We supply pick-and-place tooling to machine builders, who fit it to their own take-out arms. They need a soft rubber gripper that goes into a moulded tub or tube and expands against the inside wall, because hard jaws mark the parts.

1. Grip straight round bores of 126 to 135 mm, using no more than 80 mm of depth.
2. Carry 1 kg, bore upright, while the arm accelerates upward at 5 m/s². Parts are clean and dry; take friction as 0.8.
3. Press no more than 50 N on the wall at any one contact.
4. Work from the arm's own vacuum, 25 to 70 kPa below atmosphere, through one hose of 6 mm outside and 4 mm inside diameter. Let go when the line is vented. There is no electric supply.
5. Mount in a plain 14.2 mm hole in a bracket 3 to 6 mm thick.
6. Take up at least 12 mm of height error on set-down. When empty, return to full length hanging, level or pointing straight up.
7. Survive a side knock of 150 N at the lowest edge with no permanent bend in any metal part.
8. Handle parts at up to 80 °C, for one million picks.
9. Stand no more than 150 mm tall with its hose fitting, and weigh no more than 600 g.
10. Let a fitter change the worn soft parts as one unit with a spanner, leaving bracket and hose in place.
11. Volume is 3,000 a year. We aim to pay no more than 45 euros each.

The maker may be any established industrial rubber firm with a machine shop: milling, turning, sheet metal, welding, rubber and plastics moulding, and outside suppliers for castings, springs, plating, extrusions and standard parts.

## Design

**What the wall has to feel**

One kilogram accelerated upward at 5 m/s² pulls with 1 × (9.8 + 5) = 14.8 N, all of it carried by friction. At 0.8 the pads together must press with 18.5 N. The hard case is the widest bore at the weakest vacuum, 135 mm at 25 kPa. The opposite corner, 126 mm at 70 kPa, must stay under 50 N a contact.

**Turning suction into an outward push**

Vacuum pulls things together, and I need to push outward. A piston with links and pivoted jaws would do it, but it needs a sliding seal, pins and several machined pieces, which is a poor use of 45 euros. I want the rubber to be seal, hinge and return spring at once.

A continuous rubber ring, bulged outward, is the simplest soft form. To go from 125 to 135 mm it must stretch 8%. Even a ring 5 mm thick and 40 mm tall, at a modulus of 2.5 MPa, carries 200 × 2.5 × 0.08 = 40 N of hoop tension, so it needs 2π × 40 = 250 N of radial push before it grips anything. An 86 mm floor at 25 kPa gives 145 N. A ring 11 mm thick and 70 mm tall would also add about 170 g over separate pads and break the mass limit.

So I use separate pads that rock. The hub is a closed bulb with a thick roof and a thin conical floor. Under the floor run wedge-shaped webs, each carrying an upright pad at its outer end. Vacuum lifts the floor, the inner ends of the webs rise, each web rocks about the hub's lower rim, and the free top of its pad swings out. Pad tops are 45 mm above the pivot, so 5 mm outward takes about 6 degrees.

At 50 kPa the floor feels 290 N, or 73 N for each of four webs. With the web's inner end about 27 mm inside the pivot, that is 2 N m at the very most; the hub's rim and the strained rubber take a large share. I estimate 29 N a pad in a 128 mm bore, pressing 18 mm above the pivot, which is 0.5 N m. At the hard corner I estimate 7 N a pad against a need of 18.5 / 4 = 4.6 N. These forces must be measured.

Three pads would centre the part too. But I estimate 42 N a pad for four in a 126 mm bore at 70 kPa; the same total on three is 56 N, over the limit. Four it is, each covering 41 degrees, 11 mm thick and 70 mm tall. All share one chamber and move together.

The pads stand on a 125 mm circle, 125.3 mm over the mould's witness ridges. That leaves 0.35 mm a side in a 126 mm bore. The 3.5 mm crowns and 5 mm heels ease them past the mouth, and the slots behind the pads let their tops give inward.

The hinge is the hub's plain 4 mm wall. The cone tapers from 4.5 to 3 mm and folds between the webs. Pad roots are blended at 2 mm against tearing. On a missed pick nothing stops the pads, so the roof's underside does: the floor lands after 31 mm. A 16 mm well keeps it off the port, and eight grooves, 3 mm wide and deep, keep air ways open.

**A chamber that no core can leave**

The chamber is 86 mm across and the port 12 mm, so a single moulding would trap its core. I split the hub into a body and a cap, and bond them with silicone adhesive. The body's tongue, 2 mm thick and 5 mm high, stands in the cap's groove. The joint starts 10 mm above the bottom of the slots, clear of the hinge.

Both are silicone of about 55 Shore A, which stays elastic at 80 °C, where natural rubber ages quickly. Both are compression moulded. If injection tools cost 20,000 euros more for the pair, that is 6.70 euros on each gripper in the first year, too much of 45. Thick rubber cures slowly, so eight cored holes relieve the roof.

The stem needs a metal thread in the cap. A turned aluminium 6061-T6 insert with a hexagon flange is moulded in; rubber round the flange resists pull and twist. The mould shuts on two of its faces, 14 mm apart, to keep rubber off the thread and seat.

**A stem that gives on set-down**

A hollow rod slides in a fixed sleeve, with a spring pushing the head down. Above the bracket the spring would add its fitted 24 mm and save only the rod's 7 mm collar: 157 mm tall before its cage, another turned piece, is counted. So it goes below, round the rod, in the gap that the stroke needs anyway.

The moving parts weigh about 4.4 N. The spring is 0.8 mm stainless wire, 12 mm across, with 6 active coils, about 0.425 N/mm. From 37 mm free to 24.2 mm fitted it gives 5.4 N, enough to lift the empty head; after the 15 mm stroke it gives 11.8 N. The rod's collar meets the lowest bush there, before the coils close.

The knock sizes the rod. With the stem extended, 150 N acts 93 mm below the sleeve's mouth: 14 N m. The rod is 7.95 mm with a 3.5 mm bore there, a section modulus of 47.5 mm³, so it sees 294 MPa. Free-cutting steel 11SMnPb30, cold drawn, yields at about 410. Brass, at about 300, leaves nothing.

Three bought PTFE-lined bronze bushes run dry, end to end under the sleeve's lip. Two would take the knock, but with the head level the rod would bear on them with 29 N; at a friction of 0.2 that holds back nearly 6 N, more than the spring's 5.4 N. The third costs 10 mm of height. The centres of the outer two are 20 mm apart, so the knock puts about 150 × 98 / 20 + 150 = 885 N on the lowest, or 11 MPa over 8 × 10 mm, well within such a bush.

A bought snap ring lands on a lip in the sleeve and ends extension. It carries head, payload and spring: 1.45 × 14.8 + 5.4 = 27 N.

Sleeve, nut and hose barb are brass C360. They and the rod are turned from hexagon bar, so the spanner flats come with the stock, and are nickel plated. The sleeve is threaded M14 × 1 for the bracket's hole. The barb screws into the rod with M5 over a fibre washer. Air passes through the barb's 2.5 mm bore, the rod and the insert; the hose rides up and down with the rod and needs 15 mm of slack.

**Building it and changing the head**

The cap is cured round the primed insert, then the body is bonded on. The rod screws into the insert with medium-strength sealant at 3 N m. The spring drops over it, then the sleeve with its bushes pressed in. With the sleeve held down, the snap ring goes on over a cone; barb and washer follow, then the nut. For service, a spanner holds the rod's 16 mm hexagon and the head unscrews whole. Most of the hexagon lies below the pad tops, so a flat spanner goes in between two pads and is reset as the head turns.

**Against the brief**

- Bores: to be tested; entry at 126 mm has only 0.35 mm a side, so the moulded size decides it. Silicone grows about 0.03% a degree, so some 20 degrees of warming can close that gap: the moulded diameter must be set to allow for it before release. Depth: met, 70 mm of the 80.
- Payload: to be tested; the estimate is 4 × 7 × 0.8 = 22 N against 14.8. Oily or dusty work wants 50 kPa or more.
- Contact force: to be tested; 42 N estimated.
- Supply and hose: met by layout, with one barb for the 6 × 4 hose and no electric part. Release on venting is to be tested. I estimate the chamber bears only 20 kPa of pressure, so blow-off must be regulated or left off.
- Mounting: met for 3 to 6 mm plate; 6 mm and the 5 mm nut take 11 of the 29.5 mm above the flange.
- Height error: met, 15 mm against 12. Return is met hanging, where weight helps the spring. Straight up it is to be tested: 5.4 N of spring against 4.4 N of weight leaves only 1 N for friction and the hose. Level, the overhanging head loads the bushes and their friction decides it. Its 4.4 N sits about 55 mm below the sleeve's mouth. The rod tilts in its play and bears on the outer ends of the row, 30 mm apart, with 4.4 × (55 + 85) / 30 = 21 N in all. Dry PTFE under so light a load rubs at 0.1 to 0.2, so 2 to 4 N hold back a spring of 5.4 N. At worst that leaves little over 1 N for the drag of the hose: to be tested. Slanting upward, it may stop short.
- Knock: the rod passes, with 294 MPa at the sleeve's mouth and 310 at the middle of the lowest bush, against 410. The sleeve is to be tested: its flange joins it through only 1.3 mm of brass above the spring's pocket. The stress there, with the nut's preload, must be worked out first, and the flange thickened if it yields.
- 80 °C: the materials suit it; the bond is to be tested hot.
- One million picks: to be tested. Missed picks strain the pad roots hardest, and the spring has almost no fatigue margin at full stroke every time. It needs more coils and a longer free length, to keep its fitted force but lower the load at full stroke.
- Height: met, 140 mm of the 150.
- Mass: met. The pieces add up to about 495 g of the 600.
- Head change: to be tested; the head comes off as one unit, but a flat spanner has little room to turn between the pads. Its swing in the 49-degree gaps must be laid out.
- Price: not costed, so 45 euros isn't shown; it takes quotes at 3,000 a year. Compression tools, one air chamber, bar-turned metal and bought bushes serve it.

design.py (build123d, millimetres) builds the pieces and their assembly, and ends with product, the parts list, where each made piece names the folder of its shop programs. Its other words: bodies: what moves as one, the first standing still; joins: how the copies of a body hold; joints: a tree, each at 0 in the pose drawn; flexible: thin and springy; stops: copies that meet at the end of a range; springs: their two ends; order: each copy with the way it comes from, and how far; show: about six seconds of the product at work; stands: false if it is held, hung or bolted down; mounted: what a wall, door or bench holds; limbs: a latch, tab or flap that bends as part of its piece; carries: the load of its use; yearly: how many are made in a year; spec: the ratings, loads, sizes and flows of such a product; drives: what moves each axis; tools: tool points with their payload; tolerances: datums, sizes and fits that matter, by piece.

FILE: design.py
"""Internal-expansion silicone gripper, size 125, on a sprung stem with a top barb.

Vacuum in the hub lifts its floor 31 mm, against the grooved underside of the roof. The four webs under
the floor rock about their roots, and the free upper ends of the pads swing out against the bore of the
work. Vented, the rubber springs back. The stem takes up errors of height as the arm sets down.

It carries 1 kg in bores of 126 to 135, at 25 to 70 kPa. Each pad presses, at 25, 50 and 70 kPa:
10, 29 and 36 N on a bore of 128, and 7, 14 and 19 N on one of 135. At a friction of 0.8 (clean and dry)
the least of these holds 22 N. Oily or dusty work wants 50 kPa or more.
"""

import functools
import math

from build123d import *


# Pads and webs
PADS = 4
PAD_R = 62.5
PAD_T = 11
PAD_H = 70
PAD_ARC = 41
CROWN_R = 3.5
HEEL_R = 5
PAD_EDGE_R = 2.5
SLOT_Z = 30
SLOT_R = 2
ROOT_R = 2
WEB_TIP_R = 15
PARTING_Z, ROOF_LINE_Z, CROWN_LINE_Z = 24, 54, 66
WITNESS, WITNESS_W, WITNESS_SLOPE = 0.15, 1.2, 20  # low ridges where the plates of the mould meet

# Hub
HUB_R = 47
HUB_TOP_R = 44.5
HUB_H = 58
HUB_EDGE_R = 4
SEAM_Z = 40
SEAM_V = 0.1
KNEE_Z = 19
KNEE_R = 8
FLOOR_R = 24
FLOOR_T = 4
CONE_FOOT_T, CONE_KNEE_T = 4.5, 3  # the cone folds between the webs, and is thickest where it folds most
WALL_T = 4  # the hinge of the pads, even from knee to seam
FOLD_R = 4
TONGUE_T, TONGUE_H = 2, 5  # stands in a groove of the cap, so that the whole bond lies above the hinge
BOND = 0.3  # room for adhesive round the tongue
BOSS_D = 18
BOSS_H = 2
PORT_D = 12  # its lip is stretched over the rod's spigot
PORT_LIP, PORT_FOOT_D = 3, 15  # below the lip the rubber stands clear of the rod's seat

# Roof: thick rubber, whose underside ends the floor's stroke
CEILING_Z, CEILING_R, CEILING_SLOPE = 35, 30, 30
WELL_D = 16  # keeps the floor off the mouth of the insert
AIR_WAYS, AIR_WAY_W, AIR_WAY_H = 8, 3, 3  # grooves that stay open when the floor has landed
CORE_D, CORE_R, CORE_Z, CORE_DRAFT = 10, 28, 52, 2  # a cored hole on each groove shortens the cure
RUBBER_R = 1

# Insert: a threaded bush, whose hexagon flange keys it in the roof against pull and twist
INSERT_TOP = 55  # the rod's seat, a little way down the port
SOCKET_D, SOCKET_L = 18, 15
KEY_AF, KEY_H, KEY_Z = 36, 4, 46
PILOT_D, PILOT_H = 13, 1  # centres it in the mould
SHUT_OFF_BAND = 0.025  # either way from shoulder to seat, the two faces that the mould shuts on

# Rod
PORT_THREAD, PORT_PITCH, PORT_L = 9.728, 0.907, 14  # ISO 228 G1/8
PORT_RELIEF_D, RELIEF_W = 8.3, 2
NECK_D = 12
SPIGOT_D, SPIGOT_H = 13.5, 6  # seats on the insert, seals in the port's lip, and shows as a collar above the boss
HEX_AF, HEX_H, HEX_Z = 16, 8, 63
SEAT_D, SEAT_H = 9.8, 7  # centres the spring and ends the stroke
GUIDE_D, GUIDE_PLAY = 8, 0.05
AIR_D, FOOT_BORE_L = 3.5, 36
BARB_THREAD, BARB_PITCH = 5, 0.8  # M5
TAP_DRILL_D, TAP_DRILL_L, TAP_L = 4.2, 12, 9
CHAMFER = 0.5
EDGE = 0.3

# Snap ring SW 8 for shafts: the stem's lower stop, which carries head and work
RING_BORE, RING_W, RING_T, RING_GAP = 7.6, 1, 0.8, 1  # as it sits in its groove
GROOVE_W, GROOVE_RIM = 0.9, 1

# Sleeve, nut and bushes
STROKE = 15
MOUNT_THREAD, MOUNT_PITCH = 14, 1  # M14 x 1, for a 14.2 hole in the arm's bracket
SLEEVE_L = 33
FLANGE_AF, FLANGE_H = 19, 3.5
MOUNT_RELIEF_D = 12.4
LIP_D = 8.2  # the bushes stop under this lip, and the snap ring lands on it
RECESS_D = 10.5  # hides the snap ring, and clears the barb's washer
POCKET_D, POCKET_H = 12.4, 2.2  # seat of the spring in the flange
BUSHES, BUSH_D, BUSH_L = 3, 10, 10  # ISO 3547 wrapped bushes 8 x 10 x 10, end to end in an H7 bore: a long guide rubs less with the head level
BUSH_PRESS = 0.04
NUT_AF, NUT_H, NUT_GAP = 21, 5, 1.5

# Spring
SPRING_D, SPRING_WIRE, SPRING_COILS = 12, 0.8, 6
SPRING_FREE = 37  # 5.4 N fitted against a plunger of 4.4 N, 11.8 N at the end of the stroke

# Barb for 6 x 4 hose, and its washer
BARB_AF, BARB_HEX_H = 8, 3.5
BARB_D, BARB_ROOT_D, BARB_L = 5.5, 4.3, 9.5
BARB_TOOTH, BARB_LAND, BARB_GAP, BARB_BACK = 3.5, 0.4, 0.9, 1.2
BARB_BORE = 2.5
STUD_L, STUD_RELIEF_D, STUD_RELIEF_W = 8, 3.9, 1.6
STUD_LAND = 0.8  # plain, at the thread's diameter: the washer is a push fit on it, centred and captive
WASHER_D, WASHER_T = 10, 1

# Hexagons: the cone that takes their corners off, and how they stand
STEEP_CONE, FLAT_CONE = 30, 15
HEX_TURN, FLANGE_TURN, NUT_TURN = 32, 36, -5

# Free pads swing out to 163 over the tips at 25 kPa, 174 at 50 and 178 at 70; the mouth of the work may push them in.
# In a bore their roots stretch by 26% at most, and the seam is pulled with about 0.1 MPa.
PIVOT_R, PIVOT_Z = 51, 25
SWING_IN, SWING_OUT = 3, 44

PAD_IN_R = PAD_R - PAD_T
BORE_R = HUB_R - WALL_T
HUB_LEAN = (HUB_R - HUB_TOP_R) / (HUB_H - SEAM_Z)
TONGUE_R = BORE_R + TONGUE_T
TONGUE_TOP = SEAM_Z + TONGUE_H
BOSS_TOP = HUB_H + BOSS_H
INSERT_Z = INSERT_TOP - SOCKET_L
WELL_Z = INSERT_Z + PILOT_H
ROD_D = GUIDE_D - GUIDE_PLAY
ROD_FOOT = INSERT_TOP - PORT_L
SPIGOT_TOP = INSERT_TOP + SPIGOT_H
SPRING_Z = HEX_Z + HEX_H
SPRING_L = SEAT_H + STROKE + POCKET_H
SLEEVE_Z = SPRING_Z + SEAT_H + STROKE
ROD_TOP = SLEEVE_Z + SLEEVE_L
RECESS_Z = SLEEVE_L - GROOVE_RIM - RING_T
GROOVE_TOP = ROD_TOP - GROOVE_RIM
BARB_Z = ROD_TOP + WASHER_T
BARB_TIP = BARB_HEX_H + BARB_L
STUD_THREAD_Z = STUD_LAND + STUD_RELIEF_W
UP = (Align.CENTER, Align.CENTER, Align.MIN)


def tan(degrees):
    return math.tan(math.radians(degrees))


def corners(sketch, *points):
    """The corners of a half section that lie at these (r, z)."""
    return [v for v in sketch.vertices() if any(math.dist((v.X, v.Y), p) < 0.01 for p in points)]


def corner_r(across_flats):
    return across_flats / 2 / math.cos(math.radians(30))


def hex_rim(across_flats, z0, z1, cone):
    """Half section of a hexagon's rim, upward, with its corners turned off."""
    face, tip = across_flats / 2 - 0.2, corner_r(across_flats) + 0.1
    rise = (tip - face) * tan(cone)
    return [(face, z0), (tip, z0 + rise), (tip, z1 - rise), (face, z1)]


def hex_bar(across_flats):
    with BuildPart() as bar:
        with BuildSketch():
            RegularPolygon(corner_r(across_flats), 6)
        extrude(amount=2 * ROD_TOP, both=True)
    return bar.part


@functools.cache
def finger():
    """One pad on its wedge of a web, centred on +X."""
    with BuildPart() as part:
        with BuildSketch(Plane.XZ.rotated((0, 0, -PAD_ARC / 2))) as side:
            Polygon((WEB_TIP_R, 0), (PAD_R, 0), (PAD_R, PAD_H), (PAD_IN_R, PAD_H), (PAD_IN_R, SLOT_Z), (WEB_TIP_R, SLOT_Z), align=None)
            fillet(corners(side, (PAD_R, PAD_H), (PAD_IN_R, PAD_H)), CROWN_R)
            fillet(corners(side, (PAD_R, 0)), HEEL_R)
            fillet(corners(side, (PAD_IN_R, SLOT_Z)), SLOT_R)
        revolve(axis=Axis.Z, revolution_arc=PAD_ARC)
        flanks = [f for f in part.faces().filter_by(GeomType.PLANE) if abs(f.normal_at().Z) < 0.01]
        fillet([e for f in flanks for e in f.edges() if math.hypot(e.center().X, e.center().Y) > WEB_TIP_R + 1], PAD_EDGE_R)
    return part.part


@functools.cache
def chamber():
    """The room inside the body"""
    slope = math.atan2(KNEE_Z, HUB_R - FLOOR_R)
    heel = (FLOOR_R + (FLOOR_T - CONE_FOOT_T / math.cos(slope)) / math.tan(slope), FLOOR_T)
    knee = (BORE_R, CONE_KNEE_T / math.cos(slope) + (BORE_R - FLOOR_R) * math.tan(slope))
    with BuildPart() as room:
        with BuildSketch(Plane.XZ) as half:
            Polygon((0, FLOOR_T), heel, knee, (BORE_R, TONGUE_TOP), (0, TONGUE_TOP), align=None)
            fillet(corners(half, heel), KNEE_R)
            fillet(corners(half, knee), FOLD_R)
        revolve(axis=Axis.Z)
    return room.part


@functools.cache
def body_outside():
    with BuildPart() as body:
        # Bowl of the hub, with the tongue on its rim
        tip = (TONGUE_R - HUB_LEAN * TONGUE_H, TONGUE_TOP)
        with BuildSketch(Plane.XZ) as half:
            Polygon(
                (0, 0), (FLOOR_R, 0), (HUB_R, KNEE_Z), (HUB_R, SEAM_Z - SEAM_V), (HUB_R - SEAM_V, SEAM_Z),
                (TONGUE_R, SEAM_Z), tip, (0, TONGUE_TOP),
                align=None,
            )
            fillet(corners(half, (FLOOR_R, 0), (HUB_R, KNEE_Z)), KNEE_R)
            fillet(corners(half, (TONGUE_R, SEAM_Z), tip), CHAMFER)
        revolve(axis=Axis.Z)
        # Pads, blended in at their roots against tearing
        with PolarLocations(0, PADS):
            add(finger())
        fillet(body.edges(Select.NEW), ROOT_R)
        # Witness lines round the waist and under the crowns
        for z in (PARTING_Z, CROWN_LINE_Z):
            for face in section(body.part, Plane.XY.offset(z), mode=Mode.PRIVATE).faces():
                extrude(Face(face.outer_wire().offset_2d(WITNESS)), amount=WITNESS_W / 2, both=True, taper=WITNESS_SLOPE)
    return body.part


def make_body():
    with BuildPart() as body:
        add(body_outside())
        add(chamber(), mode=Mode.SUBTRACT)
    return body.part


def insert_lower():
    """Half section from the pilot up to the flange's corners."""
    pilot, socket = PILOT_D / 2, SOCKET_D / 2
    return [
        (pilot - EDGE, INSERT_Z), (pilot, INSERT_Z + EDGE), (pilot, WELL_Z), (socket - EDGE, WELL_Z), (socket, WELL_Z + EDGE), (socket, KEY_Z),
        *hex_rim(KEY_AF, KEY_Z, KEY_Z + KEY_H, FLAT_CONE)[:2],
    ]


def insert_upper():
    """Half section from the flange's corners up to the rod's seat."""
    socket = SOCKET_D / 2
    return [*hex_rim(KEY_AF, KEY_Z, KEY_Z + KEY_H, FLAT_CONE)[2:], (socket, KEY_Z + KEY_H), (socket, INSERT_TOP - EDGE), (socket - EDGE, INSERT_TOP)]


@functools.cache
def insert_blank():
    with BuildPart() as blank:
        with BuildSketch(Plane.XZ):
            Polygon((0, INSERT_Z), *insert_lower(), *insert_upper(), (0, INSERT_TOP), align=None)
        revolve(axis=Axis.Z)
        add(hex_bar(KEY_AF), mode=Mode.INTERSECT)
    return blank.part


def make_insert():
    with BuildPart() as insert:
        add(insert_blank())
        # Port: ISO 228 G1/8
        with Locations(Plane.XY.offset(INSERT_TOP), Plane.YX.offset(-INSERT_Z)):
            CounterSinkHole(PORT_THREAD / 2, PORT_THREAD / 2 + EDGE, counter_sink_angle=90)
    return insert.part


@functools.cache
def roof():
    """The cap's form, with its insert's room still filled."""
    port, boss, well = PORT_D / 2, BOSS_D / 2, WELL_D / 2
    eave = (CEILING_R + (SEAM_Z - CEILING_Z) / tan(CEILING_SLOPE), SEAM_Z)
    inner, outer, top = BORE_R - BOND, TONGUE_R + BOND, TONGUE_TOP + BOND
    groove = [(inner, SEAM_Z), (inner, top), (outer - HUB_LEAN * (top - SEAM_Z), top), (outer, SEAM_Z)]
    line_r = HUB_R - HUB_LEAN * (ROOF_LINE_Z - SEAM_Z)
    with BuildPart() as cap:
        with BuildSketch(Plane.XZ) as half:
            Polygon(
                (0, WELL_Z), (well, WELL_Z), (well, CEILING_Z), (CEILING_R, CEILING_Z), eave, *groove,
                (HUB_R - SEAM_V, SEAM_Z), (HUB_R, SEAM_Z + SEAM_V), (HUB_TOP_R, HUB_H), (boss, HUB_H), (boss, BOSS_TOP),
                (port, BOSS_TOP), (port, BOSS_TOP - PORT_LIP), (PORT_FOOT_D / 2, INSERT_TOP), (0, INSERT_TOP),
                align=None,
            )
            fillet(corners(half, (HUB_TOP_R, HUB_H), (CEILING_R, CEILING_Z), eave), HUB_EDGE_R)
            fillet(corners(half, (well, CEILING_Z)), RUBBER_R)
            fillet(corners(half, *groove, (boss, HUB_H), (boss, BOSS_TOP), (port, BOSS_TOP)), CHAMFER)
            # Witness line under the roof's edge
            with Locations((line_r, ROOF_LINE_Z)):
                Circle(WITNESS)
        revolve(axis=Axis.Z)
        # Air grooves, from the well out to the rim of the chamber
        for k in range(AIR_WAYS // 2):
            with BuildSketch(Plane.YZ.rotated((0, 0, k * 360 / AIR_WAYS))):
                with Locations((0, CEILING_Z)):
                    RectangleRounded(AIR_WAY_W, 2 * AIR_WAY_H, RUBBER_R)
            extrude(amount=BORE_R, both=True, mode=Mode.SUBTRACT)
        # Cored holes
        depth = CORE_Z - CEILING_Z
        with BuildPart(mode=Mode.SUBTRACT) as pins:
            with Locations((0, 0, CEILING_Z)), PolarLocations(CORE_R, AIR_WAYS):
                Cone(CORE_D / 2, CORE_D / 2 - depth * tan(CORE_DRAFT), depth, align=UP)
            fillet(pins.edges().group_by(Axis.Z)[-1], 2 * RUBBER_R)
    return cap.part


@functools.cache
def make_cap():
    # No core as wide as the chamber can leave through the port, so the line round the hub is a bonded seam
    with BuildPart() as cap:
        add(roof())
        add(insert_blank(), mode=Mode.SUBTRACT)
    return cap.part


def rod_foot():
    """Half section from the threaded end up to the hexagon."""
    thread, neck, spigot = PORT_THREAD / 2, NECK_D / 2, SPIGOT_D / 2
    return [
        (thread - PORT_PITCH, ROD_FOOT), (thread, ROD_FOOT + PORT_PITCH), (thread, INSERT_TOP - RELIEF_W),
        (PORT_RELIEF_D / 2, INSERT_TOP - RELIEF_W), (PORT_RELIEF_D / 2, INSERT_TOP),
        (spigot - EDGE, INSERT_TOP), (spigot, INSERT_TOP + 2 * CHAMFER), (spigot, SPIGOT_TOP),
        (neck, SPIGOT_TOP), (neck, HEX_Z),
    ]


def rod_shank():
    """Half section from the hexagon up to the barb's end."""
    seat, rod, stop = SEAT_D / 2, ROD_D / 2, SPRING_Z + SEAT_H
    return [(seat, SPRING_Z), (seat, stop - EDGE), (seat - EDGE, stop), (rod, stop), (rod, ROD_TOP - EDGE), (rod - EDGE / 2, ROD_TOP)]


def make_rod():
    wide, narrow = TAP_DRILL_D / 2, AIR_D / 2
    point = (wide - narrow) / tan(59)
    with BuildPart() as rod:
        with BuildSketch(Plane.XZ):
            Polygon((0, ROD_FOOT), *rod_foot(), *hex_rim(HEX_AF, HEX_Z, SPRING_Z, STEEP_CONE), *rod_shank(), (0, ROD_TOP), align=None)
        revolve(axis=Axis.Z)
        add(hex_bar(HEX_AF), mode=Mode.INTERSECT)
        # Air way, with the M5 thread for the barb at its top
        with BuildSketch(Plane.XZ):
            Polygon(
                (0, ROD_FOOT), (wide + EDGE, ROD_FOOT), (wide, ROD_FOOT + EDGE / tan(30)), (wide, ROD_FOOT + FOOT_BORE_L),
                (narrow, ROD_FOOT + FOOT_BORE_L + point), (narrow, ROD_TOP - TAP_DRILL_L - point), (wide, ROD_TOP - TAP_DRILL_L),
                (wide, ROD_TOP - TAP_L), (BARB_THREAD / 2, ROD_TOP - TAP_L), (BARB_THREAD / 2, ROD_TOP), (0, ROD_TOP),
                align=None,
            )
        revolve(axis=Axis.Z, mode=Mode.SUBTRACT)
        # Groove for the snap ring SW 8
        with BuildSketch(Plane.XZ):
            with Locations((RING_BORE / 2, GROOVE_TOP)):
                Rectangle(RING_W, GROOVE_W, align=(Align.MIN, Align.MAX))
        revolve(axis=Axis.Z, mode=Mode.SUBTRACT)
    return rod.part


def sleeve_bore():
    """Half section from the flange's face up to the lip that the bushes stop on"""
    pocket, seat = POCKET_D / 2, BUSH_D / 2
    return [
        (pocket + EDGE, 0), (pocket, EDGE), (pocket, POCKET_H),
        (seat + EDGE, POCKET_H), (seat, POCKET_H + EDGE), (seat, BUSHES * BUSH_L),
    ]


def sleeve_recess():
    """Half section from the top face down to the lip that the snap ring lands on"""
    recess = RECESS_D / 2
    return [(recess + EDGE, SLEEVE_L), (recess, SLEEVE_L - EDGE), (recess, RECESS_Z)]


def make_sleeve():
    thread, relief, lip = MOUNT_THREAD / 2, MOUNT_RELIEF_D / 2, LIP_D / 2
    with BuildPart() as sleeve:
        with BuildSketch(Plane.XZ):
            Polygon(
                *hex_rim(FLANGE_AF, 0, FLANGE_H, FLAT_CONE),
                (relief, FLANGE_H), (relief, FLANGE_H + RELIEF_W), (thread, FLANGE_H + RELIEF_W),
                (thread, SLEEVE_L - MOUNT_PITCH), (thread - MOUNT_PITCH, SLEEVE_L),
                *sleeve_recess(), (lip, RECESS_Z), (lip, BUSHES * BUSH_L), *reversed(sleeve_bore()),
                align=None,
            )
        revolve(axis=Axis.Z)
        add(hex_bar(FLANGE_AF), mode=Mode.INTERSECT)
    return sleeve.part


def barb_nipple():
    """Half section of the two teeth, from the hexagon up to the tip."""
    crest, root = BARB_D / 2, BARB_ROOT_D / 2
    upper, lower = BARB_TIP - BARB_TOOTH, BARB_TIP - 2 * BARB_TOOTH
    return [
        (root, BARB_HEX_H), (root, lower - BARB_BACK), (crest, lower), (crest, lower + BARB_LAND), (root, upper - BARB_GAP),
        (root, upper), (crest, upper), (crest, upper + BARB_LAND), (root, BARB_TIP),
    ]


def make_barb():
    thread, relief = BARB_THREAD / 2, STUD_RELIEF_D / 2
    with BuildPart() as barb:
        with BuildSketch(Plane.XZ):
            Polygon(
                (BARB_BORE / 2, -STUD_L), (thread - CHAMFER, -STUD_L), (thread, CHAMFER - STUD_L), (thread, -STUD_THREAD_Z),
                (relief, -STUD_THREAD_Z), (relief, -STUD_LAND), (thread, -STUD_LAND), (thread, 0),
                *hex_rim(BARB_AF, 0, BARB_HEX_H, FLAT_CONE), *barb_nipple(), (BARB_BORE / 2, BARB_TIP),
                align=None,
            )
        revolve(axis=Axis.Z)
        add(hex_bar(BARB_AF), mode=Mode.INTERSECT)
    return barb.part


def make_nut():
    thread = MOUNT_THREAD / 2
    with BuildPart() as nut:
        with BuildSketch(Plane.XZ):
            Polygon(
                (thread, EDGE), (thread + EDGE, 0), *hex_rim(NUT_AF, 0, NUT_H, STEEP_CONE), (thread + EDGE, NUT_H), (thread, NUT_H - EDGE),
                align=None,
            )
        revolve(axis=Axis.Z)
        add(hex_bar(NUT_AF), mode=Mode.INTERSECT)
    return nut.part


def make_bush():
    with BuildPart() as bush:
        Cylinder((BUSH_D + BUSH_PRESS) / 2, BUSH_L, align=UP)
        chamfer(bush.edges().filter_by(GeomType.CIRCLE), EDGE)
        Hole(GUIDE_D / 2)
    return bush.part


def make_washer():
    with BuildPart() as washer:
        Cylinder(WASHER_D / 2, WASHER_T, align=UP)
        Hole(BARB_THREAD / 2)
    return washer.part


def make_snap_ring():
    with BuildPart() as ring:
        Cylinder(RING_BORE / 2 + RING_W, RING_T, align=UP)
        Hole(RING_BORE / 2)
        Box(RING_BORE, RING_GAP, RING_T, align=(Align.MIN, Align.CENTER, Align.MIN), mode=Mode.SUBTRACT)
    return ring.part


def make_spring():
    with BuildPart() as spring:
        Cylinder(SPRING_D / 2, SPRING_L, align=UP)
        Hole(SPRING_D / 2 - SPRING_WIRE)
    return spring.part


if __name__ == "__main__":
    bush = make_bush()
    assembly = Compound(children=[
        Location((0, 0, SLEEVE_Z), (0, 0, FLANGE_TURN)) * make_sleeve(),  # Sleeve-1
        *[Location((0, 0, SLEEVE_Z + k * BUSH_L)) * bush for k in range(BUSHES)],  # Bush
        Location((0, 0, SLEEVE_Z + FLANGE_H + NUT_GAP), (0, 0, NUT_TURN)) * make_nut(),  # Nut-1
        Location((0, 0, SPRING_Z)) * make_spring(),  # Spring-1
        Location((0, 0, 0), (0, 0, HEX_TURN)) * make_rod(),  # Rod-1
        Location((0, 0, SLEEVE_Z + RECESS_Z)) * make_snap_ring(),  # Snap ring-1
        Location((0, 0, ROD_TOP)) * make_washer(),  # Washer-1
        Location((0, 0, BARB_Z)) * make_barb(),  # Barb-1
        Location((0, 0, 0)) * make_insert(),  # Insert-1
        Location((0, 0, 0)) * make_cap(),  # Cap-1
        Location((0, 0, 0)) * make_body(),  # Body-1
    ])

SILICONE = "#d9652a rubber"  # 55 Shore A
PAYLOAD = 1
PAD_WAYS = {"right pad": (1, 0), "rear pad": (0, 1), "left pad": (-1, 0), "front pad": (0, -1)}


def thread(male, d, pitch, z0, z1):
    return {"male": male, "d": d, "pitch": pitch, "from": [0, 0, z0], "to": [0, 0, z1]}


def pad_limb(name, x, y):
    """A pad rocks about a tangent at its root; positive swings its free end outward."""
    near, far, half = HUB_R + 0.5, PAD_R + 1, PAD_R * math.sin(math.radians(PAD_ARC / 2)) + 1
    a, b = (near * x - half * y, near * y - half * x, PIVOT_Z), (far * x + half * y, far * y + half * x, PAD_H + 1)
    return {
        "name": name, "of": "Body-1", "box": [list(map(min, a, b)), list(map(max, a, b))],
        "at": [PIVOT_R * x, PIVOT_R * y, PIVOT_Z], "axis": [-y, x, 0], "range": [-SWING_IN, SWING_OUT],
    }


def pads(angle):
    return dict.fromkeys(PAD_WAYS, angle)


product = {
    "name": "Internal-expansion silicone gripper, size 125",
    "yearly": 3000,
    "pieces": {
        "Body": {"folder": "body", "material": "silicone", "finish": SILICONE},
        "Cap": {"folder": "cap", "material": "silicone", "finish": SILICONE},
        "Insert": {"folder": "insert", "material": "aluminium 6061-T6", "finish": "aluminium", "threads": [thread(False, PORT_THREAD, PORT_PITCH, INSERT_TOP, INSERT_Z)]},
        "Rod": {"folder": "rod", "material": "free-cutting steel 11SMnPb30", "finish": "nickel", "threads": [thread(True, PORT_THREAD, PORT_PITCH, ROD_FOOT, INSERT_TOP - RELIEF_W), thread(False, BARB_THREAD, BARB_PITCH, ROD_TOP, ROD_TOP - TAP_L)]},
        "Sleeve": {"folder": "sleeve", "material": "brass C360", "finish": "nickel", "threads": [thread(True, MOUNT_THREAD, MOUNT_PITCH, SLEEVE_L, FLANGE_H + RELIEF_W)]},
        "Barb": {"folder": "barb", "material": "brass C360", "finish": "nickel", "threads": [thread(True, BARB_THREAD, BARB_PITCH, -STUD_L, -STUD_THREAD_Z)]},
        "Spring": {"folder": "spring", "material": "stainless steel 304", "finish": "stainless steel"},
        "Nut": {"folder": "nut", "material": "brass C360", "finish": "nickel", "threads": [thread(False, MOUNT_THREAD, MOUNT_PITCH, 0, NUT_H)]},
        "Bush": {"bought": "wrapped bronze bush ISO 3547 8x10x10, PTFE lined", "material": "phosphor bronze", "finish": "bronze", "grams": 2},
        "Snap ring": {"bought": "snap ring for shafts SW 8, 7.6 x 9.6 x 0.8", "material": "spring steel", "finish": "blackened steel", "grams": 0.2, "flexible": True},
        "Washer": {"bought": "red fibre sealing washer 5x10x1", "material": "phenolic laminate", "finish": "#e2704a plastic", "grams": 0.1},
    },
    "bodies": {
        "mount": ["Sleeve-1", "Bush-1", "Bush-2", "Bush-3", "Nut-1"],
        "plunger": ["Rod-1", "Snap ring-1", "Washer-1", "Barb-1", "Insert-1", "Cap-1", "Body-1"],
    },
    "joins": [
        ["Bush-1", "Sleeve-1", "press"],
        ["Bush-2", "Sleeve-1", "press"],
        ["Bush-3", "Sleeve-1", "press"],
        ["Cap-1", "Insert-1", "overmould"],
        ["Body-1", "Cap-1", "glue"],  # RTV silicone adhesive, rubber to rubber, on the rim and both sides of the tongue
        ["Rod-1", "Insert-1", "glue"],  # medium-strength thread sealant at 3 N m: the head stays on, and unscrews whole as the spare
        ["Snap ring-1", "Rod-1", "snap"],
        ["Barb-1", "Rod-1", "glue"],  # medium-strength thread sealant, against the twist of the hose
    ],
    # The round rod also turns freely in its bushes; nothing drives that, and round work doesn't need it held
    "joints": [{"name": "stem", "type": "turn-slide", "on": "mount", "moves": "plunger", "at": [0, 0, SLEEVE_Z], "axis": [0, 0, 1], "range": {"slide": [0, STROKE]}}],
    "stops": [
        {"joint": "stem.slide", "at": 0, "between": ["Snap ring-1", "Sleeve-1"]},
        {"joint": "stem.slide", "at": STROKE, "between": ["Rod-1", "Bush-1"]},
    ],
    "springs": [{"copy": "Spring-1", "from": ["plunger", [0, 0, SPRING_Z]], "to": ["mount", [0, 0, SLEEVE_Z + POCKET_H]]}],
    "limbs": [pad_limb(name, *way) for name, way in PAD_WAYS.items()],
    # On a bore of 128 a pad presses 18 mm above its pivot, with 29 N at 50 kPa and 36 N at 70.
    # These are not four actuators: one chamber and one air input move all four pads together
    "drives": [{"joint": name, "by": ["Body-1", name], "rated": 0.5, "peak": 0.65, "speed": 35} for name in PAD_WAYS],
    "tools": [{"on": name, "at": [PAD_R * x, PAD_R * y, SEAM_Z], "payload_kg": PAYLOAD / PADS} for name, (x, y) in PAD_WAYS.items()],
    # Supply: vacuum of 25 to 70 kPa from the arm's ejector and 3/2 valve, by a 6 x 4 hose on the barb.
    # It runs through barb, rod and insert, and the grooves of the roof, to the floor. The gripper has no electric part.
    # The valve releases by venting: the floor drops back by itself below 12 kPa. The chamber is blind and bears
    # 20 kPa of pressure at most, so the ejector's blow-off is left unconnected or regulated to that.
    "order": [
        {"put": ["Insert-1"]},
        {"put": ["Cap-1"], "from": [0, 0, 1], "travel": 30},  # cured onto the insert in its mould
        {"put": ["Body-1"], "from": [0, 0, -1], "travel": 50},
        {"put": ["Rod-1"], "from": [0, 0, 1], "travel": 30},
        {"put": ["Spring-1"], "from": [0, 0, 1], "travel": 60},
        {"group": "guide", "steps": [
            {"put": ["Sleeve-1"]},
            {"put": ["Bush-3"], "from": [0, 0, -1], "travel": 35},
            {"put": ["Bush-2"], "from": [0, 0, -1], "travel": 25},
            {"put": ["Bush-1"], "from": [0, 0, -1], "travel": 15},
        ]},
        {"put": ["@guide"], "from": [0, 0, 1], "travel": 40},
        {"put": ["Snap ring-1"], "from": [0, 0, 1], "travel": 10},  # over a cone, with the sleeve held down against the spring
        {"group": "fitting", "steps": [
            {"put": ["Barb-1"]},
            {"put": ["Washer-1"], "from": [0, 0, -1], "travel": 10},
        ]},
        {"put": ["@fitting"], "from": [0, 0, 1], "travel": 15},
        {"put": ["Nut-1"], "from": [0, 0, 1], "travel": 50},
    ],
    "show": [
        {"move": {"stem.slide": 12}, "seconds": 1},  # set down
        {"move": pads(23), "seconds": 1},  # vacuum on, with no work to stop the pads
        {"move": {"stem.slide": 0}, "seconds": 1},  # lift
        {"move": {"stem.slide": 8}, "seconds": 0.8},  # put down
        {"move": pads(0), "seconds": 1},  # vent
        {"move": {"stem.slide": 0}, "seconds": 1},  # withdraw
    ],
    "tolerances": {"Insert": {
        "general": "ISO 2768-mK", "datums": [[WELL_D / 2, 0, WELL_Z], [PILOT_D / 2, 0, WELL_Z - EDGE]],
        "features": [{"at": [SPIGOT_D / 2, 0, INSERT_TOP], "place": SHUT_OFF_BAND}, {"at": [PILOT_D / 2, 0, WELL_Z - EDGE], "size": "h9"}],
    }},
    "stands": False,
    "mounted": ["Sleeve-1", "Nut-1"],  # flange and nut clamp the arm's bracket, which is left out with the nut run down
    "carries": [{"on": ["Body-1"], "newtons": 10}],
    "spec": {
        "size": [2 * PAD_R, 2 * PAD_R, BARB_Z + BARB_TIP],
        "grams": 495,
        "mates": [["Sleeve-1", "M14x1"]],
        "loads": [
            {"on": "Cap-1", "newtons": 400, "way": [0, 0, 1]},  # the floor, landed on the roof at 70 kPa
            {"on": "Rod-1", "newtons": 370, "way": [1, 0, 0], "at": [0, 0, INSERT_TOP]},  # a side knock, as much as 150 N on the heels of the pads gives
        ],
        # The 0.7 bar is below the air outside, and the way ends blind in the chamber
        "flows": [{"of": "air", "bar": 0.7, "in": [0, 0, BARB_Z + BARB_TIP - 1], "out": [0, 0, CEILING_Z / 2], "bore": BARB_BORE}],
    },
}
